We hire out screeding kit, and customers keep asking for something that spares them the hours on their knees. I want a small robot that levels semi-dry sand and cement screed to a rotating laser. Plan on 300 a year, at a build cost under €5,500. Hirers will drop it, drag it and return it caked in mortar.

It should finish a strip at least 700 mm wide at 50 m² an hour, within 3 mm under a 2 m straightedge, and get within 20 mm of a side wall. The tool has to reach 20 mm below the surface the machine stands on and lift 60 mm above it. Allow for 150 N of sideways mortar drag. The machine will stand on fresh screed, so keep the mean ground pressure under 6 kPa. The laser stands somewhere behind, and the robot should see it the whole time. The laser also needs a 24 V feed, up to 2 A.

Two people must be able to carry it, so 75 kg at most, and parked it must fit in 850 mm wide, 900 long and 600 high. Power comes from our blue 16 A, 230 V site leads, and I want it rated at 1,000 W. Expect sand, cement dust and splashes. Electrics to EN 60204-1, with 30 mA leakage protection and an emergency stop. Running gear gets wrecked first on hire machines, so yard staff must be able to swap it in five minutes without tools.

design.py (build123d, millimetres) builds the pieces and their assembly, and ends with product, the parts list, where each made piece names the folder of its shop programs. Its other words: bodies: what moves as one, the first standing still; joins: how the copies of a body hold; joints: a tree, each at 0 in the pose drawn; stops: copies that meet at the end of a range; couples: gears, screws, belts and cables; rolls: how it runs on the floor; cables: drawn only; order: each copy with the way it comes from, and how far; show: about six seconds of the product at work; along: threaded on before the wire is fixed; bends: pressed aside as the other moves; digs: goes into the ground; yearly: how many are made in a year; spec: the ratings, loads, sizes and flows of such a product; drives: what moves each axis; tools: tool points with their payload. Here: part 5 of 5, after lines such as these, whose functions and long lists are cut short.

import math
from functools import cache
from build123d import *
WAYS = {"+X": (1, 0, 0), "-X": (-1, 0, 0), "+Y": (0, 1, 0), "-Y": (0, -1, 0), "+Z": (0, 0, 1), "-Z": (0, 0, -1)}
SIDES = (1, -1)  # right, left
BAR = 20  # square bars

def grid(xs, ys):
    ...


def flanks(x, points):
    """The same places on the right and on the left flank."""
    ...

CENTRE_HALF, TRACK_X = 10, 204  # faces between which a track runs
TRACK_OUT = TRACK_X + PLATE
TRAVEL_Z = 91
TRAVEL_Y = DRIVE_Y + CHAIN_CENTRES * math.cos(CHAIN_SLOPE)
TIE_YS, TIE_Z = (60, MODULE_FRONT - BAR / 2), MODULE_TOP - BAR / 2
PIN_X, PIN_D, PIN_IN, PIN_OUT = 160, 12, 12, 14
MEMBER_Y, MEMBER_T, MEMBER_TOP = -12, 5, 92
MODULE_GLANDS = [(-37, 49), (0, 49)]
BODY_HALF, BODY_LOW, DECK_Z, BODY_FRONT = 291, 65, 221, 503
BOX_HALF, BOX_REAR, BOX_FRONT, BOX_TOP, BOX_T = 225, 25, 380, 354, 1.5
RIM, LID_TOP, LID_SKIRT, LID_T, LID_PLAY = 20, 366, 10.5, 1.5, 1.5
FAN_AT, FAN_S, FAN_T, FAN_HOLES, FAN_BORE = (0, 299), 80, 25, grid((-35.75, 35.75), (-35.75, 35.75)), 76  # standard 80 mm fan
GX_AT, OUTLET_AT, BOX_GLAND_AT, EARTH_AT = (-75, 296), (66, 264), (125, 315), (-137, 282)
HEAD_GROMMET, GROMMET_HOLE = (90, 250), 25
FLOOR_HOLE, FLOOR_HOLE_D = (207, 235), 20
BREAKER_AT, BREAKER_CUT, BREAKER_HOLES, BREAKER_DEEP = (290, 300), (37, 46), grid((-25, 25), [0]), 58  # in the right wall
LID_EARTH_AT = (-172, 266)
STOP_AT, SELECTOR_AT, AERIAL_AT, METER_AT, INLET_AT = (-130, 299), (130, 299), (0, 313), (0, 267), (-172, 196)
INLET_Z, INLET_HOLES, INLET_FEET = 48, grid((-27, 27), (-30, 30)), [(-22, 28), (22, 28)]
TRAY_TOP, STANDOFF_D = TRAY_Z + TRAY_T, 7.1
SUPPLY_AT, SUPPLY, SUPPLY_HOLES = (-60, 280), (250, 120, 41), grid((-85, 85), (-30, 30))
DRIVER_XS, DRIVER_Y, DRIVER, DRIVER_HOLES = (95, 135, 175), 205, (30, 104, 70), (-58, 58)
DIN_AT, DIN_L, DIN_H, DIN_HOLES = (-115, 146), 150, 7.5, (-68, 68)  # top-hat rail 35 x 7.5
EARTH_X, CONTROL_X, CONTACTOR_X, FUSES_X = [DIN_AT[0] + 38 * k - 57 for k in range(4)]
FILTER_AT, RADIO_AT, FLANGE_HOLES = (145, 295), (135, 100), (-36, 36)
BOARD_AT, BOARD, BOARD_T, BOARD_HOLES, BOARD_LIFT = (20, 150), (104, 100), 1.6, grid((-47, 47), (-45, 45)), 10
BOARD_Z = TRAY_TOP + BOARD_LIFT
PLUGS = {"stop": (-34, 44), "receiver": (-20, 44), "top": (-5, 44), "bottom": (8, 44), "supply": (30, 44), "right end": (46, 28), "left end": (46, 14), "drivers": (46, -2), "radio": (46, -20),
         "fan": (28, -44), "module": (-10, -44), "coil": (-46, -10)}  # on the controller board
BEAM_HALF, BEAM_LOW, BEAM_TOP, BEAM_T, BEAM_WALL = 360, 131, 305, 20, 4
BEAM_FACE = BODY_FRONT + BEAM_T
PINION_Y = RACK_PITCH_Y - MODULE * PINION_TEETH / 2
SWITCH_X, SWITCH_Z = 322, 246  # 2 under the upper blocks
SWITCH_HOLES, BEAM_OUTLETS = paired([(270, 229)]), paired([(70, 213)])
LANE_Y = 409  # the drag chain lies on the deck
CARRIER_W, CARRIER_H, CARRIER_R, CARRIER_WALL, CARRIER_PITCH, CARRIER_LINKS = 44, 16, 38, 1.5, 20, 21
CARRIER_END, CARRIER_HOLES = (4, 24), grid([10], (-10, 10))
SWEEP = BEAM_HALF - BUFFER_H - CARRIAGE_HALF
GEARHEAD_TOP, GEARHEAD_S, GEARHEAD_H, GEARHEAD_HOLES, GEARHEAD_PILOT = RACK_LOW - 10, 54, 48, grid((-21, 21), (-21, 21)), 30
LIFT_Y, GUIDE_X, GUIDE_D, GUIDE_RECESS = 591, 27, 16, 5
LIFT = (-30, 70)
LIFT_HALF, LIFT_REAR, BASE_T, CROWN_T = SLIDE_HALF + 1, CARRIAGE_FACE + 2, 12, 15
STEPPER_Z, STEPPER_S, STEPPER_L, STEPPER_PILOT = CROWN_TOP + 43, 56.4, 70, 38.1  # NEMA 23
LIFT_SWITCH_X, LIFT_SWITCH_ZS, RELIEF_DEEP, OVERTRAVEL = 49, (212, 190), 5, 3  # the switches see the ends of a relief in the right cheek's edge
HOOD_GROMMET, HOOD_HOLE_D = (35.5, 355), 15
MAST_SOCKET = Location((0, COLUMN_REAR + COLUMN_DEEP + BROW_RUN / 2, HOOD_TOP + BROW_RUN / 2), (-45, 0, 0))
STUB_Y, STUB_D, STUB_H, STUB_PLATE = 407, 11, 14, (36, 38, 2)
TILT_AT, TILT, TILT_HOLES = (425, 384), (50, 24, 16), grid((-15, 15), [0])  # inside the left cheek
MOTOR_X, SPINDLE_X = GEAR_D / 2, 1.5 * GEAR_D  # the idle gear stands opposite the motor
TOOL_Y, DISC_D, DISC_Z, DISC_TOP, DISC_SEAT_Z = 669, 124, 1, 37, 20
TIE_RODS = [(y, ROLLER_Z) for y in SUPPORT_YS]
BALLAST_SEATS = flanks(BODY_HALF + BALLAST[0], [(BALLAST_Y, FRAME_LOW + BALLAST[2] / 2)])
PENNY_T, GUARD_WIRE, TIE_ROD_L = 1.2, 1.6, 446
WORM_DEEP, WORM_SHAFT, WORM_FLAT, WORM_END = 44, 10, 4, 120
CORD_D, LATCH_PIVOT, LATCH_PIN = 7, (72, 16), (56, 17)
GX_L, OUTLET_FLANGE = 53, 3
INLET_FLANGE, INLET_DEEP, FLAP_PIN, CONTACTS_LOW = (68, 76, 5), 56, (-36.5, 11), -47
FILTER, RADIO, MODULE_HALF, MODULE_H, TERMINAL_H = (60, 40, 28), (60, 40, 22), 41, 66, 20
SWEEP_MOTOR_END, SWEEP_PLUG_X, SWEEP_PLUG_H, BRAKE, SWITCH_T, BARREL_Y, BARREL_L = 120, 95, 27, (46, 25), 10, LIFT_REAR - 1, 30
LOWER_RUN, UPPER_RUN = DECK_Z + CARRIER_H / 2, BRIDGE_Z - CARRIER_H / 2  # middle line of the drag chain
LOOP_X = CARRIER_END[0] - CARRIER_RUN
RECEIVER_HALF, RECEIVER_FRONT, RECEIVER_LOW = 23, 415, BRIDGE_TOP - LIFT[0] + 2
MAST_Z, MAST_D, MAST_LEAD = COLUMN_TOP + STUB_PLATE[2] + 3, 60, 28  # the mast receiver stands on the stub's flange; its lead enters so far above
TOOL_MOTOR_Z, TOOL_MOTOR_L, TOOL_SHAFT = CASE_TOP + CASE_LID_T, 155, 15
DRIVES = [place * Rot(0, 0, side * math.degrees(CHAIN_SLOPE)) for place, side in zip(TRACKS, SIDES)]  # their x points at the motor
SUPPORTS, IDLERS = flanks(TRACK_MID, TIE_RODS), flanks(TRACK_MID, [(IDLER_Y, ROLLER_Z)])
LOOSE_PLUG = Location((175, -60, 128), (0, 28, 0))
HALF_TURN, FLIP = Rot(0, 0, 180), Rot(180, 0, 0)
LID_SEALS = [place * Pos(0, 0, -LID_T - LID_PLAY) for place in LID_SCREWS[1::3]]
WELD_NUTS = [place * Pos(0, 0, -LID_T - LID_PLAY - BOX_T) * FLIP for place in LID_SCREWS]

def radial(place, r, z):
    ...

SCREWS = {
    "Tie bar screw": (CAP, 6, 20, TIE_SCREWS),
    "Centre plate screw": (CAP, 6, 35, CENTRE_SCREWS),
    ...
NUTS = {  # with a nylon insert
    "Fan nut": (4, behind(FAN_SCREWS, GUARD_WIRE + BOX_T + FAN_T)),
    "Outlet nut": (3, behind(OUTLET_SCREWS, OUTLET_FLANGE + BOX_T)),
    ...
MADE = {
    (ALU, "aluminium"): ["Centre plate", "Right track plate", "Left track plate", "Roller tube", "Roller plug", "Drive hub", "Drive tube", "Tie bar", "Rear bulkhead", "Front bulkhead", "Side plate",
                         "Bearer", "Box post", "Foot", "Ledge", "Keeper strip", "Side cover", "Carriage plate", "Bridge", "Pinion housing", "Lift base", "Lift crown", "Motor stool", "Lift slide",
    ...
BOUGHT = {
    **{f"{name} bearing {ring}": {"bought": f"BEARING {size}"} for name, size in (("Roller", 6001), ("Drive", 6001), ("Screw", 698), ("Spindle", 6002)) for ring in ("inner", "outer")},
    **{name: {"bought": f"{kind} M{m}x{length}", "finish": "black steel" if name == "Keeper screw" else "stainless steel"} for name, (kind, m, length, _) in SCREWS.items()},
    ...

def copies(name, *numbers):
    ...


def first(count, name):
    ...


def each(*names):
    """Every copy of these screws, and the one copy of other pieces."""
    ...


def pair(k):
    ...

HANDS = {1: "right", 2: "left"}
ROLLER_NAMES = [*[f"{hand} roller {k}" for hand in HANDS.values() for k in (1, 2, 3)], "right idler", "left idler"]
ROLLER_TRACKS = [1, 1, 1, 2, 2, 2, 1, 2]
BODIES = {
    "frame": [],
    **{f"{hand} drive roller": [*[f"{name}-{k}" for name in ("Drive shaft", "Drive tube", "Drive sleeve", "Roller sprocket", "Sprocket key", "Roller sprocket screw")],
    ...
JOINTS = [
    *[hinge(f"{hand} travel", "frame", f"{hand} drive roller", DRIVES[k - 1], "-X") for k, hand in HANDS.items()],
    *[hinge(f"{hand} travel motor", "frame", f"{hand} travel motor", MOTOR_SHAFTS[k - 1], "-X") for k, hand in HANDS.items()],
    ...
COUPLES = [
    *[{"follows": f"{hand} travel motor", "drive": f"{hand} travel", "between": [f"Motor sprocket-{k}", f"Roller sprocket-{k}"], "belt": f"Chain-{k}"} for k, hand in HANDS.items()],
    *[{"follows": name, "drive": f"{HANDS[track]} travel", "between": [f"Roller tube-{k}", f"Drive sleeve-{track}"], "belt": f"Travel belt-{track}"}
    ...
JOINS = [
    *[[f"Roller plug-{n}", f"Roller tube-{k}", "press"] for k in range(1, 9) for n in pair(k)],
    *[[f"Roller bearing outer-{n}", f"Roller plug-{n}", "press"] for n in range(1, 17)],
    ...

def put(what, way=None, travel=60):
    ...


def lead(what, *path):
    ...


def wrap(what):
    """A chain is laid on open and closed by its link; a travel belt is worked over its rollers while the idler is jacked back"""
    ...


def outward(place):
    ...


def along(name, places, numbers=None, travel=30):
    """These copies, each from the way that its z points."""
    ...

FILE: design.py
def screw(name, *numbers):
    return along(name, SCREWS[name][3], numbers, SCREWS[name][2] + 2)


def nut(name, *numbers):
    return along(name, NUTS[name][1], numbers, 40)


def group(name, *steps):
    return [{"group": name, "steps": sum(steps, [])}]


def bearing(name, k):
    return [f"{name} bearing inner-{k}", f"{name} bearing outer-{k}"]


OUT, IN = {1: "+X", 2: "-X"}, {1: "-X", 2: "+X"}


def roller_steps(k):
    out, inward, (a, b) = OUT[ROLLER_TRACKS[k - 1]], IN[ROLLER_TRACKS[k - 1]], pair(k)
    axle = f"Support axle-{k}" if k <= len(SUPPORTS) else f"Idler axle-{k - len(SUPPORTS)}"
    return group(ROLLER_NAMES[k - 1], put(f"Roller tube-{k}"), put(f"Roller plug-{a}", inward, 20), put(f"Roller plug-{b}", out, 20), put(bearing("Roller", a), inward, 20), put(axle, out, 220),
                 put(bearing("Roller", b), out, 30), put(f"Bearing shield-{a}", inward, 20), put(f"Bearing shield-{b}", out, 20))


def track_steps(k):
    (a, b), out, hand, key_way = pair(k), OUT[k], HANDS[k], outward(radial(DRIVES[k - 1], 0, 0))
    plate = f"{hand.title()} track plate-1"
    return sum([
        group(f"{hand} drive", put(f"Drive shaft-{k}"), put(copies("Hub key", a, b), key_way, 10), put(f"Drive hub-{a}", IN[k], 40), put(f"Drive tube-{k}", out, 240),
              put(f"Drive sleeve-{k}", out, 240), put(f"Drive hub-{b}", out, 70), put(bearing("Drive", a), IN[k], 12), put(bearing("Drive", b), out, 40)),
        put(f"@{hand} drive", out, 12),
        *[roller_steps(n) + put(f"@{name}", out, 12) for n, name in enumerate(ROLLER_NAMES, 1) if ROLLER_TRACKS[n - 1] == k],
        wrap(f"Travel belt-{k}"),
        group(f"{hand} plate", put(plate), put([f"Travel motor-{k}", f"Travel motor shaft-{k}"], IN[k], 35), screw("Travel motor screw", *range(4 * k - 3, 4 * k + 1))),
        put(f"@{hand} plate", out, 80),
    ], [])


def chain_steps(k):
    return sum([put(f"Sprocket key-{k}", outward(radial(DRIVES[k - 1], 0, 0)), 8), put([f"Roller sprocket-{k}", f"Motor sprocket-{k}"], OUT[k], 20), screw("Roller sprocket screw", k),
                screw("Motor sprocket screw", k), wrap(f"Chain-{k}"), put(f"Chain guard-{k}", OUT[k], 30), screw("Chain guard screw", *pair(k))], [])


def spindle_steps(k):
    a, b = pair(k)
    return sum([
        group(f"{HANDS[k]} spindle shaft", put(f"Spindle-{k}"), put(bearing("Spindle", a), "-Z", 45), put(bearing("Spindle", b), "+Z", 45)),
        group(f"{HANDS[k]} spindle", put(f"Spindle housing-{k}"), put(f"Wave washer-{k}", "+Z", 45), put(f"@{HANDS[k]} spindle shaft", "+Z", 80), put(f"Shaft seal-{k}", "-Z", 35),
              put(f"Spindle key-{k}", "+X", 8), put(f"Drive pin-{k}", "+X", 30)),
        put(f"@{HANDS[k]} spindle", "-Z", 40), screw("Spindle housing screw", *range(4 * k - 3, 4 * k + 1)), put(f"Tool gear-{k}", "+Z", 30), put(f"Shaft end washer-{b}", "+Z", 10), screw("Shaft end screw", b),
    ], [])


def disc_steps(k):
    a, name = pair(k)[0], f"{HANDS[k]} wear plate"
    return sum([put(f"Rubbing disc-{k}", "-Z"), put(f"Shaft end washer-{a}", "-Z"), screw("Shaft end screw", a),
                group(name, put(f"Wear plate-{k}"), put(copies("Wear plate insert", *pair(k)), "+Z", 12)), put(f"@{name}", "-Z"), screw("Wear plate screw", *pair(k))], [])


def from_inside(name, *lift):
    """In at the box's open top, then out to a corner."""
    return sum([lead(f"{name}-{k}", *lift, (-45 * x, 0, 0), (0, 30 * y, 0), (0, 0, 160)) for k, (x, y) in enumerate(grid(SIDES, SIDES), 1)], [])


MODULE_STEPS = sum([
    put("Centre plate-1"), track_steps(1), track_steps(2), put(first(3, "Tie rod"), "+X", TIE_ROD_L), along("Tie rod nut", flanks(TRACK_OUT, TIE_RODS)), screw("Jack screw"),
    group("rear tie", put("Tie bar-1"), put("Twin driver-1", "+Y"), screw("Twin driver screw")), group("front tie", put("Tie bar-2"), put(first(2, "Locating pin"), "+Y", 20)),
    put("@rear tie", "+Z"), put("@front tie", "+Z"), screw("Tie bar screw"), screw("Centre plate screw"), chain_steps(1), chain_steps(2),
    put("Rear member-1", "-Y"), screw("Rear member screw"), put(each("Left latch plate", "Right latch plate"), "-Y"), screw("Left plate screw"), screw("Right plate screw"),
    put("Round cover-1", "-Y"), screw("Round cover screw"), put(first(2, "Cable gland"), "-Y"),
], [])
BEAM_STEPS = group(
    "beam", put("Beam-1"), put("Rack-1", "-Y"), screw("Rack screw"), put(first(2, "Rail"), "+Y"), screw("Rail screw"), put(first(2, "Sweep switch"), "+Y"), screw("Sweep switch screw"),
    put(first(2, "Short cable bush"), "+Y", 10))
LIFT_STEPS = group(
    "lift", put("Lift crown-1"), put(bearing("Screw", 1), "+Z", 20), put(bearing("Screw", 2), "+Z", 20), put(first(2, "Guide shaft"), "-Z", 10), screw("Guide screw", 3, 4),
    group("slide", put("Lift slide-1"), put(copies("Ball bush", 1, 3), "-Z", 45), put(copies("Ball bush", 2, 4), "+Z", 45), put(first(2, "Wiper"), "-Z", 10),
          put(each("Lead screw", "Lead nut"), "+Z", 110), screw("Lead nut screw")),
    put("@slide", "-Z", 240), put("Bearing shim-1", "+Z", 30), put("Bearing nut-1", "+Z", 30), put("Bearing nut-2", "+Z", 30), put("Lift base-1", "-Z", 10), screw("Guide screw", 1, 2),
    put("Motor stool-1", "+Z"), put("Coupling-1", "+Z", 40), put(each("Lift motor", "Lift motor shaft"), "+Z", 30), screw("Lift motor screw"), screw("Coupling screw"))
CARRIAGE_STEPS = group(
    "carriage", put("Carriage plate-1"), put(first(4, "Rail block"), "-Y"), screw("Block screw"), put(first(2, "Lift switch"), "-Y", 25), put(first(2, "Lift switch nut"), "-Y", 20),
    LIFT_STEPS, put("@lift", "+Y"), screw("Lift plate screw"))
SWEEP_STEPS = group(
    "sweep drive", put("Pinion housing-1"), put(each("Sweep motor", "Sweep motor shaft"), "-Z", 30), screw("Sweep motor screw"), put("Pinion-1", "+Z", 25), put("Shaft end washer-5", "+Z", 10),
    screw("Shaft end screw", 5), put("Bridge-1", "+Z"), screw("Pinion housing screw"), put("Carrier end-1", "-Z", 20), screw("Moving end screw"))
BOX_STEPS = group(
    "box", put("Box body-1"), put(first(5, "Standoff"), "-Z", 15), along("Weld nut", WELD_NUTS, travel=10), put("Breaker side-1", "+X"), put("Box side-1", "-X"),
    from_inside("Box post", (0, 0, 11)), put(each("Fan frame", "Fan rotor"), "+Y"), put("Fan guard-1", "-Y"), screw("Fan screw"), nut("Fan nut"),
    put(["Signal socket-1", "Power outlet-1", "Cable gland-3"], "-Y"), screw("Outlet screw"), nut("Outlet nut"), screw("Earth screw", 1), put(each("Signal socket nut", "Lock nut", "Earth tag"), "+Y", 40), nut("Earth nut", 1),
    put("Head grommet-1", "+Y", 10), put("Floor grommet-1", "+Z", 10), put(first(2, "Filter mat"), "+Y", 20), along("Lid seal", LID_SEALS, travel=10))
BODY_STEPS = group(
    "body", put("Front bulkhead-1"), put(first(2, "Pin bush"), "-Y"), put(first(2, "Side plate"), "-Y"), screw("Front bulkhead screw"), put(first(2, "Bearer"), "+Z"),
    *[put(f"Side skin-{k}", OUT[k]) for k in HANDS], screw("Bearer screw"), screw("Side skin screw"),
    *[group(f"{hand} handle", put(f"Handle-{k}"), put(copies("Handle end", *pair(k)), IN[k], 20)) + put(f"@{hand} handle", OUT[k]) for k, hand in HANDS.items()], screw("Handle screw"),
    put("Rear bulkhead-1", "-Y"), put("Rear skin-1", "-Y"), screw("Corner screw"), screw("Rear skin screw"),
    put(first(2, "Foot"), "-Z"), screw("Foot screw"), put("Ledge-1", "-Z"), screw("Ledge screw"), put(first(2, "Side guide"), "-Z"), screw("Side guide screw"),
    put(first(2, "Keeper strip"), "-Y"), screw("Strip screw"), put(first(2, "Keeper"), "-Y"), screw("Keeper screw"), *[put(f"Side cover-{k}", OUT[k]) for k in HANDS], screw("Side cover screw"),
    BEAM_STEPS, put("@beam", "+Y"), screw("Beam screw"), screw("Beam corner screw"), put(first(2, "Long cable bush"), "-Y", 20),
    group("deck", put("Deck-1"), put("Drag chain-1", "+Z"), screw("Fixed end screw"), nut("Fixed end nut")),
    put("@deck", "+Z", 30), screw("Deck screw"),
    CARRIAGE_STEPS, put("@carriage", "+X", 450), SWEEP_STEPS, lead("@sweep drive", (0, -12, 0), (0, 0, 120)), screw("Bridge screw"),
    *[group(f"{hand} stop", put(f"Beam end-{k}"), put(f"Buffer-{k}", IN[k]), put(f"Buffer nut-{k}", OUT[k], 15)) + put(f"@{hand} stop", OUT[k]) for k, hand in HANDS.items()], screw("Beam end screw"),
    BOX_STEPS, put("@box", "+Z", 200), screw("Box screw"))
ELECTRONICS_STEPS = group(
    "electronics", put("Electronics plate-1"), put(each("DIN rail", "Power supply", "Sweep driver", "Tool driver", "Lift driver", "Mains filter", "Radio receiver"), "+Z"),
    screw("Supply screw"), screw("Unit screw"), put(each("Earth block", "Control supply", "Contactor", "Fuse block"), "+Z"),
    put(first(4, "Board pillar"), "+Z"), put("Controller board-1", "+Z"), screw("Board screw"))
LID_STEPS = group(
    "lid", put("Lid-1"), put(first(2, "Corner bracket"), "+Z"), screw("Bracket screw"), nut("Bracket nut"), put("Inlet box-1", "+Z"), screw("Inlet box screw"),
    put(each("Mains inlet", "Inlet flap"), "-Y"), screw("Inlet screw"), put(each("Stop button body", "Stop button head"), "+Z"), put(each("Selector body", "Selector knob"), "+Z"),
    put(each("Aerial", "Voltmeter"), "+Z"), put([*first(2, "Switch ring"), "Lock nut-2"], "-Z"), put(each("Stop button contacts", "Selector contacts"), "-Z"),
    screw("Earth screw", 2), put("Earth tag-2", "-Z", 20), nut("Earth nut", 2))
# Case lid and spindle housings are bedded in liquid gasket, which is left undrawn
TOOL_STEPS = group(
    "tool", put("Gear case-1"), put("Gear pin-1", "-Z", 45), spindle_steps(1), spindle_steps(2), group("idle gear", put("Idle gear-1"), put("Gear bush-1", "+Z", 30)), put("@idle gear", "+Z", 40),
    group("tool drive", put("Case lid-1"), put(each("Tool motor", "Tool motor shaft"), "+Z"), screw("Tool motor screw"), put("Tool gear-3", "-Z", 25), put("Shaft end washer-6", "-Z", 10),
          screw("Shaft end screw", 6)),
    put("@tool drive", "+Z"), screw("Case lid screw"), disc_steps(1), disc_steps(2))
COLUMN_STEPS = group(
    "column", put("Column cover-1"), put("Stub plate-1", "+Z"), put("Stub-1", "+Z"), screw("Stub screw"), along("Mast socket", [MAST_SOCKET]), along("Mast socket nut", [MAST_SOCKET * FLIP], travel=15),
    lead(each("Laser receiver", "Receiver window"), (0, 2, 0), (0, 0, -110)), put("Window plate-1", "-Y"), screw("Receiver screw"), put("Column grommet-1", "+Y", 10), put("Column cheek-1", "+X"),
    group("left cheek", put("Sensor cheek-1"), put("Tilt sensor-1", "+X"), screw("Tilt sensor screw")), put("@left cheek", "-X"), screw("Column screw"))
ORDER = sum([
    MODULE_STEPS, BODY_STEPS, lead("@body", (0, PIN_OUT + 1, 0), (0, 0, 80)),
    *[lead([f"Latch {part}-{k}" for part in ("base", "lever", "loop")], (0, 0, 4), (0, -40, 0)) for k in HANDS], screw("Latch screw"),
    ELECTRONICS_STEPS, put("@electronics", "+Z", 160), screw("Electronics plate screw"), put("Breaker-1", "+X", 80), screw("Breaker screw"), nut("Breaker nut"),
    LID_STEPS, put("@lid", "+Z", 80), screw("Lid screw"),
    COLUMN_STEPS, put("@column", "+Z", 400), screw("Cheek screw"), TOOL_STEPS, put("@tool", "+Y"), screw("Tongue screw"),
    put("Tool motor plug-1", "+Z", 20), put(each("Signal plug", "Power plug", "Laser lead plug"), "-Y"),
    put("Mast receiver-1", "+Z"), along("Mast plug", [MAST_SOCKET], travel=20), *[put(f"Ballast-{k}", OUT[k]) for k in HANDS], along("Hand screw", BALLAST_SEATS, travel=50),
], [])


# ---- Cables
def run(body, d, corners):
    """A cable's points and headings from corner to corner; each is rounded at three and a half diameters."""
    corners = [Vector(corner) for corner in corners]
    headings = [(b - a).normalized() for a, b in zip(corners, corners[1:])]
    points = [(corners[0], headings[0])]
    for corner, a, b in zip(corners[1:], headings, headings[1:]):
        reach = 3.5 * d * math.tan(math.radians(a.get_angle(b)) / 2)
        points += [(corner - a * reach, a), (corner + b * reach, b)]
    return [[body, list(point), list(heading)] for point, heading in [*points, (corners[-1], headings[-1])]]


def cable(d, finish, *corners):
    return {"d": d, "finish": finish, "through": run("frame", d, corners)}


def jumper(d, finish, a, b, z):
    """Up from one terminal, across the box at this height, and down to another."""
    return cable(d, finish, a, (*a[:2], z), (*b[:2], z), b)


BLACK, GREY, RED, EARTH = "black rubber", "grey plastic", "red plastic", "green plastic"
FILTER_Z, CONTACTS_Z, SWEEP_PLUG_Z, TOOL_PLUG_TOP = TRAY_TOP + FILTER[2], LID_TOP + CONTACTS_LOW, GEARHEAD_TOP - GEARHEAD_H / 2 + SWEEP_PLUG_H, TOOL_MOTOR_Z + TOOL_MOTOR_L + GX_L
DIN_Z, DRIVER_Z, PLUG_Z, BREAKER_BACK = TRAY_TOP + 30, TRAY_TOP + DRIVER[2], BOARD_Z + BOARD_T, BOX_HALF - BREAKER_DEEP
SUPPLY_X, SUPPLY_Z, WALL_IN = SUPPLY_AT[0] + SUPPLY[0] / 2 - 8, TRAY_TOP + TERMINAL_H, BOX_REAR + BOX_T
INLET_BACK, INLET_HOLE_Y, INLET_MID, EARTH_TAG = INLET_AT[1] + 14, INLET_AT[1] + 28, LID_TOP + INLET_Z, (EARTH_AT[0] - 14, WALL_IN + 2, EARTH_AT[1])
LID_TAG = (LID_EARTH_AT[0], LID_EARTH_AT[1] + 14, LID_TOP - LID_T - 2)
FRONT, REAR = SIDES
RISE_X, LIFT_PLUG_Z, GLAND_NOSE, TRAVEL_LEAD_X, TILT_X = 39.5, STEPPER_Z + STEPPER_L - 8, MEMBER_Y - 48, TRACK_X - WORM_DEEP / 2, TILT[2] / 2 - LIFT_HALF


def from_rail(d, x, end, z):
    """Out of a terminal in a module's front or rear end, and up to this height."""
    y = DIN_AT[1] + end * MODULE_HALF
    return [(x, y, DIN_Z), (x, y + end * (3.5 * d + 1), DIN_Z), (x, y + end * (3.5 * d + 1), z)]


def rail_to(d, finish, x, end, z, terminal):
    return cable(d, finish, *from_rail(d, x, end, z), (*terminal[:2], z), terminal)


def rail_link(d, finish, a, b, reach, z):
    """From one module's rear end to another's."""
    y = DIN_AT[1] - MODULE_HALF
    return cable(d, finish, (a, y, z), (a, y - reach, z), (b, y - reach, z), (b, y, z))


def from_inlet(x, z):
    return [(INLET_AT[0] + x, INLET_BACK, INLET_MID), (INLET_AT[0] + x, INLET_HOLE_Y, INLET_MID), (INLET_AT[0] + x, INLET_HOLE_Y, z)]


def to_head(d, at_grommet, lane, start, *ends):
    """From a terminal in the box through the front grommet and the drag chain; each end is a body and its corners."""
    x, z, y = HEAD_GROMMET[0] + at_grommet[0], HEAD_GROMMET[1] + at_grommet[1], LANE_Y + lane
    inside = [*start, (x, 305 + 2 * lane / 3, start[-1][2]), (x, 305 + 2 * lane / 3, z)]
    lower = run("frame", d, [*inside, (x, y, z), (58, y, z), (33, y, LOWER_RUN), (LOOP_X, y, LOWER_RUN)])
    loop = [["frame", [LOOP_X - CARRIER_R, y, LOWER_RUN + CARRIER_R], WAYS["+Z"]], ["frame", [LOOP_X, y, UPPER_RUN], WAYS["+X"]]]
    (body, corners), *others = ends
    upper = run(body, d, [(CARRIER_END[0], y, UPPER_RUN), *corners])
    return {"d": d, "finish": BLACK, "through": lower + loop + upper + [point for body, corners in others for point in run(body, d, corners)]}


def rising(lane, z):
    """Up through the bridge's notch and forward under the column's cover."""
    return "carriage", [(RISE_X, LANE_Y + lane, UPPER_RUN), (RISE_X, LANE_Y + lane, z), (RISE_X, 435, z)]


def to_sweep_motor(lane, x):
    """Level with the chain's upper run, above the leads that stand still, and down into the socket."""
    return "carriage", [(x, LANE_Y + lane, UPPER_RUN), (x, PINION_Y, UPPER_RUN), (x, PINION_Y, SWEEP_PLUG_Z)]


def to_lift_motor(x):
    """In a bow across the column, which is the slack for the lift."""
    return "head", [(x - 15, 495, LIFT_PLUG_Z), (x - 15, 520, LIFT_PLUG_Z), (x, 545, LIFT_PLUG_Z), (x, LIFT_Y - STEPPER_S / 2, LIFT_PLUG_Z)]


def to_tool_motor(side):
    (x, z) = HOOD_GROMMET[0] + side, HOOD_GROMMET[1]
    return "head", [(side, 505, z + 8), (side, 515, z + 8), (x, 550, z + 8), (x, 600, z), (x, 640, z), (MOTOR_X + side, TOOL_Y, z + 8), (MOTOR_X + side, TOOL_Y, TOOL_PLUG_TOP)]


def to_lift_switch(lane, x, z):
    """Round the carriage's right edge to the side of a switch."""
    over, y = BEAM_TOP + 5, BARREL_Y - BARREL_L + 10
    return "carriage", [(x, LANE_Y + lane, UPPER_RUN), (x, 460, over), (x, y, over), (x, y, z), (LIFT_SWITCH_X + 4, y, z)]


def from_sweep_switch(side, pin):
    """Into the beam, along its hollow and through the body to the box's floor."""
    (hole, level), (outlet, low), x, y = SWITCH_HOLES[0], BEAM_OUTLETS[0], FLOOR_HOLE[0], FLOOR_HOLE[1] + 1.7 * side
    mid, z = BODY_FRONT + BEAM_T / 2, 185 + 3 * side
    return cable(3, BLACK, (side * (SWITCH_X - 14), BEAM_FACE + 6, SWITCH_Z), (side * (hole + 16), BEAM_FACE + 9, level), (side * (hole - 8), mid, level), (side * outlet, mid + 1, low),
                 (side * outlet, 470, low), (side * outlet, 440, z), (x, y, z), (x, y, 322 + 2 * side), (*pin[:2], 322 + 2 * side), pin)


def plug(name, aside=0):
    return BOARD_AT[0] + PLUGS[name][0] + aside, BOARD_AT[1] + PLUGS[name][1], PLUG_Z


# Supply: 230 V at the inlet; breaker 10 A 30 mA, worked from outside, and filter, then two supplies. The fan draws air in through the mats and blows it out.
# Earth: inlet, box, lid, filter, power supply and belt module each have their own way on the earth block.
# 24 V 1.25 A control, from a supply of its own: voltmeter; selector, then board (5 V 1 A for processor and radio), fan, receiver, tilt sensor, mast socket, four limit switches,
# contactor coil through the stop button.
# 24 V 42 A drives, behind the contactor; peak and fuse: sweep 17 and 20 A, tool 13 and 15 A, belt module 6 and 7.5 A, lift 3 and 5 A, the loose lead for the laser's DC input 2 and 3 A.
# That is 41 A with all at their peaks. The module's coupler and the loose lead's fit neither each other nor any mains coupler. Grey cables have two cores or more.
# Drivers, receivers and tilt sensor talk CAN with the board, the belt module by the round plug; the sweep's and the lift's switches go to the board's inputs.
# The lift's set point is the receiver's, corrected by pitch times the discs' lead and by roll; the gyro corrects the heading at each step forward.
# On the board each pin-out has its own plug: VH 2 supply, PH 3 stop button, XH 2 coil, PH 2 fan, XH 3 limit switches, XH 4 CAN, PH 4 radio.
# Sweep, lift and tool each have one cable for the phases and one for encoder and brake, encoder, or Hall sensors. The phases of sweep and tool are 3 x 1 mm2 for their 10 A.
# The drag chain's cables are made to roll at 5 diameters; none is over 6 mm, so they roll at 6.3 or more.
# The sweep's spring brake holds the carriage without power; worms and lead screw hold by themselves.
CABLES = [
    *[cable(3, colour, *from_inlet(x, 312), (-100, 335 + x, 312), (115, 335 + x, 312), (150, BREAKER_AT[0] + 8 + x, 312), (BREAKER_BACK, BREAKER_AT[0] + 8 + x, 312))
      for colour, x in (("brown plastic", 0), ("blue plastic", 4))],
    cable(3, EARTH, *from_inlet(-4, 330), *from_rail(3, EARTH_X - 12, FRONT, 310)[::-1]),
    cable(3, EARTH, *from_rail(3, EARTH_X - 4, FRONT, 296), (-192, 305, 325), (LID_TAG[0], 305, LID_TAG[2] - 6), LID_TAG),
    rail_to(3, EARTH, EARTH_X + 4, FRONT, 336, (SUPPLY_X, 232, SUPPLY_Z)),
    rail_to(3, EARTH, EARTH_X + 12, FRONT, 340, (FILTER_AT[0] + 15, FILTER_AT[1] - 15, FILTER_Z)),
    cable(3, EARTH, EARTH_TAG, (EARTH_TAG[0] - 11, *EARTH_TAG[1:]), (EARTH_TAG[0] - 11, 55, EARTH_TAG[2]), (EARTH_X - 6, 80, DIN_Z), from_rail(3, EARTH_X - 6, REAR, 0)[0]),
    cable(3, EARTH, *from_rail(3, EARTH_X + 6, REAR, 300), (-110, 70, 306), (OUTLET_AT[0] + 4, 70, 306), (OUTLET_AT[0] + 4, 70, OUTLET_AT[1]), (OUTLET_AT[0] + 4, BOX_REAR + 20, OUTLET_AT[1])),
    cable(5, GREY, (BREAKER_BACK, BREAKER_AT[0], 290), (FILTER_AT[0], BREAKER_AT[0], 290), (FILTER_AT[0], BREAKER_AT[0], FILTER_Z)),
    jumper(5, GREY, (FILTER_AT[0] - 25, FILTER_AT[1] + 10, FILTER_Z), (SUPPLY_X, 246, SUPPLY_Z), 296),
    rail_to(4, GREY, CONTROL_X, FRONT, 306, (FILTER_AT[0] - 25, FILTER_AT[1] - 15, FILTER_Z)),
    rail_to(6, RED, CONTACTOR_X, FRONT, 316, (SUPPLY_X, 325, SUPPLY_Z)),
    rail_link(6, RED, CONTACTOR_X - 11, FUSES_X - 5, 22, DIN_Z),
    rail_to(6, BLACK, FUSES_X - 13, FRONT, 330, (SUPPLY_X, 305, SUPPLY_Z)),
    *[rail_to(4, colour, FUSES_X + 9 * k + y, FRONT, 322 + 6 * k, (x, DRIVER_Y + 10 * k + y, DRIVER_Z)) for k, x in enumerate(DRIVER_XS) for colour, y in ((RED, -7), (BLACK, -2.5))],
    *[cable(4, colour, *from_rail(4, FUSES_X + 4 + side * 2.2, REAR, 300), (OUTLET_AT[0] - 2, 90 + side * 3, 300), (OUTLET_AT[0] - 2, 90 + side * 3, OUTLET_AT[1] - side * 7),
            (OUTLET_AT[0] - 2, BOX_REAR + 20, OUTLET_AT[1] - side * 7)) for side, colour in zip(SIDES, (RED, BLACK))],
    rail_link(3, BLACK, CONTROL_X + 12, FUSES_X - 12, 14, DIN_Z - 12),
    cable(3, RED, *from_rail(3, CONTROL_X - 12, REAR, 314), (60, 260, 314), (100, SELECTOR_AT[1] - 14, 302), (SELECTOR_AT[0] - 5, SELECTOR_AT[1] - 14, 302), (SELECTOR_AT[0] - 5, SELECTOR_AT[1] - 14, CONTACTS_Z)),
    cable(3, RED, (SELECTOR_AT[0] + 5, SELECTOR_AT[1] - 14, CONTACTS_Z), (SELECTOR_AT[0] + 5, SELECTOR_AT[1] - 14, 284), (72, 266, 284), (72, 215, 284), (*plug("supply")[:2], 284), plug("supply")),
    *[cable(2, colour, (STOP_AT[0] + 5 * side, STOP_AT[1], CONTACTS_Z), (STOP_AT[0] + 5 * side, STOP_AT[1], 290 + side), (-40, 230, 290 + side), (*plug("stop", 2 * side)[:2], 290 + side), plug("stop", 2 * side))
      for side, colour in zip(SIDES, (RED, BLACK))],
    rail_to(4, GREY, CONTACTOR_X + 10, REAR, 322, plug("coil")),
    *[rail_to(2, colour, CONTROL_X + y / 2, REAR, 326, (0, METER_AT[1] + y, LID_TOP - 18)) for y, colour in ((4, RED), (-4, BLACK))],
    rail_to(3, BLACK, CONTROL_X + 6, REAR, 311, plug("supply", 5)),
    *[cable(2, colour, (x, WALL_IN + FAN_T - 1, FAN_AT[1] - FAN_S / 2), (x, WALL_IN + FAN_T - 1, 245), (x, 80, 245), (x, 80, 275), (*plug("fan", x - 28)[:2], 275), plug("fan", x - 28))
      for x, colour in ((26.7, RED), (29.3, BLACK))],
    jumper(4, GREY, plug("drivers"), (DRIVER_XS[0], DRIVER_Y - 40, DRIVER_Z), 320),
    *[jumper(4, GREY, (a, DRIVER_Y - 28, DRIVER_Z), (b, DRIVER_Y - 40, DRIVER_Z), 320) for a, b in zip(DRIVER_XS, DRIVER_XS[1:])],
    jumper(4, GREY, plug("radio"), (RADIO_AT[0] - 20, RADIO_AT[1], TRAY_TOP + RADIO[2]), 280),
    cable(3, BLACK, (RADIO_AT[0] + 20, RADIO_AT[1], TRAY_TOP + RADIO[2]), (RADIO_AT[0] + 20, RADIO_AT[1], 343), (50, AERIAL_AT[1], 343), (*AERIAL_AT, 343), (*AERIAL_AT, LID_TOP - 10)),
    cable(4, GREY, plug("module"), (*plug("module")[:2], GX_AT[1]), (GX_AT[0], 65, GX_AT[1]), (GX_AT[0], BOX_REAR + 10, GX_AT[1])),
    {"d": CORD_D, "finish": BLACK, "through": [
        *run("frame", CORD_D, [*from_rail(CORD_D, FUSES_X + 13, REAR, 344), (60, 78, 344), (BOX_GLAND_AT[0], 56, BOX_GLAND_AT[1]),
                               (BOX_GLAND_AT[0], -18, BOX_GLAND_AT[1]), (165, -58, 268), (182, -60, 205)]),
        ["laser lead plug", list((LOOSE_PLUG * Pos(0, 0, 20)).position), list(-Plane(LOOSE_PLUG).z_dir)]]},
    *[cable(CORD_D, BLACK, *outside, (x, GLAND_NOSE, z), (x, 8, z), (to, 38, z + 31), (to, TIE_YS[0] + BAR / 2, z + 31)) for (x, z), to, outside in zip(MODULE_GLANDS, (-30, 20), (
        [(GX_AT[0], BOX_REAR - GX_L, GX_AT[1]), (GX_AT[0], -54, GX_AT[1]), (-62, -60, 190)],
        [(OUTLET_AT[0], BOX_REAR - 30, OUTLET_AT[1] - 38), (OUTLET_AT[0] - 2, BOX_REAR - 31, 205), (38, -52, 135)]))],
    *[cable(6, BLACK, (side * 50, 110, TRAVEL_Z), (side * 120, 110, TRAVEL_Z), (side * 120, 300, TRAVEL_Z), (side * TRAVEL_LEAD_X, 300, TRAVEL_Z), (side * TRAVEL_LEAD_X, TRAVEL_Y + WORM_END, TRAVEL_Z)) for side in SIDES],
    from_sweep_switch(1, plug("right end")), from_sweep_switch(-1, plug("left end")),
    to_head(3, (7, 1.5), 18.5, [plug("top"), (*plug("top")[:2], 296)], to_lift_switch(18.5, 68, LIFT_SWITCH_ZS[1])),
    to_head(3, (5, 5), 15, [plug("bottom"), (*plug("bottom")[:2], 291)], to_lift_switch(15, 72, LIFT_SWITCH_ZS[0])),
    to_head(6, (5, -3.5), 10, [(DRIVER_XS[0], 245, DRIVER_Z), (DRIVER_XS[0], 245, 334)], to_sweep_motor(10, SWEEP_PLUG_X - 4)),
    to_head(4, (0.5, -6.5), 4.5, [(DRIVER_XS[0] - 6, 238, DRIVER_Z), (DRIVER_XS[0] - 6, 238, 329)], to_sweep_motor(4.5, SWEEP_PLUG_X + 4)),
    to_head(3, (0, 6.5), 0.5, [(DRIVER_XS[1] + 6, 248, DRIVER_Z), (DRIVER_XS[1] + 6, 248, 321)], rising(0.5, 341), to_tool_motor(3)),
    to_head(6, (0, 0), -4.5, [(DRIVER_XS[1], 240, DRIVER_Z), (DRIVER_XS[1], 240, 327)], rising(-4.5, 347.5), to_tool_motor(-1.7)),
    to_head(5, (-5.5, -2.5), -10.5, [(DRIVER_XS[2], 245, DRIVER_Z), (DRIVER_XS[2], 245, 340), (105, 255, 340)], rising(-10.5, 353.5), to_lift_motor(-10)),
    to_head(3, (-4, -6.5), -14.5, [(DRIVER_XS[2] + 6, 252, DRIVER_Z), (DRIVER_XS[2] + 6, 252, 345), (105, 262, 345)], rising(-14.5, 358), to_lift_motor(-4)),
    to_head(4, (-5, 3.5), -18.3, [plug("receiver"), (*plug("receiver")[:2], 304)], rising(-18.3, 362),
            ("head", [(20, 490, 357), (TILT_X, 490, 357), (TILT_X, 440, 357), (TILT_X, 440, TILT_AT[1] - TILT[1] / 2)])),
    {"d": 4, "finish": BLACK, "through": run("head", 4, [(TILT[2] - LIFT_HALF, 432, TILT_AT[1]), (-12, 432, TILT_AT[1]), (-12, RECEIVER_FRONT, TILT_AT[1])])},
    {"d": 4, "finish": BLACK, "through": run("head", 4, [(0, RECEIVER_FRONT, 379), (0, 437, 379), (MAST_SOCKET * Pos(0, 0, -10)).position])},
    {"d": 3, "finish": BLACK, "through": run("head", 3, [*[(MAST_SOCKET * Pos(0, 0, GX_L + out)).position for out in (0, 7)], (0, 501, MAST_Z + MAST_LEAD), (0, STUB_Y + MAST_D / 2, MAST_Z + MAST_LEAD)])},
]

product = {
    "name": "Laser floor screed robot",
    "yearly": 300,
    "pieces": {**{name: {"folder": name.lower().replace(" ", "_"), "material": material, "finish": finish} for (material, finish), names in MADE.items() for name in names}, **BOUGHT},
    "bodies": BODIES,
    "joins": JOINS,
    "joints": JOINTS,
    "stops": [
        {"joint": "sweep", "at": SWEEP, "between": ["Carriage plate-1", "Buffer-1"]},
        {"joint": "sweep", "at": -SWEEP, "between": ["Carriage plate-1", "Buffer-2"]},
        {"joint": "lift", "at": LIFT[0], "between": ["Lift crown-1", "Lift slide-1"]},
        {"joint": "lift", "at": LIFT[1], "between": ["Lift base-1", "Lift slide-1"]},
    ],
    "couples": COUPLES,
    "bends": [["Drag chain-1", copy] for copy in each("Carrier end", "Moving end screw")],
    "rolls": {"along": WAYS["+Y"], "wheels": [[f"{hand} travel", f"Drive sleeve-{k}"] for k, hand in HANDS.items()]},
    # Peaks are the drivers' current limits.
    "drives": [
        *[{"joint": f"{hand} travel", "by": [f"Travel motor-{k}", f"Travel motor shaft-{k}"], "rated": 10, "peak": 12, "speed": 90} for k, hand in HANDS.items()],
        {"joint": "sweep", "by": each("Sweep motor", "Sweep motor shaft"), "rated": 220, "peak": 600, "speed": 500, "brake": True},
        {"joint": "lift", "by": each("Lift motor", "Lift motor shaft"), "rated": 400, "peak": 700, "speed": 25},
        {"joint": "tool", "by": each("Tool motor", "Tool motor shaft"), "rated": 5, "peak": 7, "speed": 1800},
    ],
    "tools": [{"on": "Gear case-1", "at": [0, TOOL_Y, DISC_Z], "payload_kg": 2}],  # mortar that clings to the discs
    "digs": [*first(2, "Wear plate"), *first(2, "Rubbing disc"), *each("Wear plate screw"), *first(4, "Wear plate insert"), "Shaft end washer-1", "Shaft end washer-3", "Shaft end screw-1", "Shaft end screw-3"],
    "cables": CABLES,
    "order": ORDER,
    "show": [
        {"move": {"lift": 60, "sweep": -260}, "seconds": 1.2},
        {"move": {"lift": -DISC_Z, "tool": 720}, "seconds": 1},
        {"move": {"sweep": 260, "tool": 2520}, "seconds": 1.5},
        {"move": {"roll": 50, "tool": 3240}, "seconds": 1},
        {"move": {"sweep": -260, "tool": 5040}, "seconds": 1.5},
    ],
    "spec": {"grams": 69000, "volts": 230, "watts": 1000,
             "loads": [*[{"on": f"Handle-{k}", "newtons": 320, "way": WAYS["+Z"]} for k in HANDS], {"on": "Gear case-1", "newtons": 150, "way": WAYS["+X"]}]},  # carried by two; drag of the mortar
}
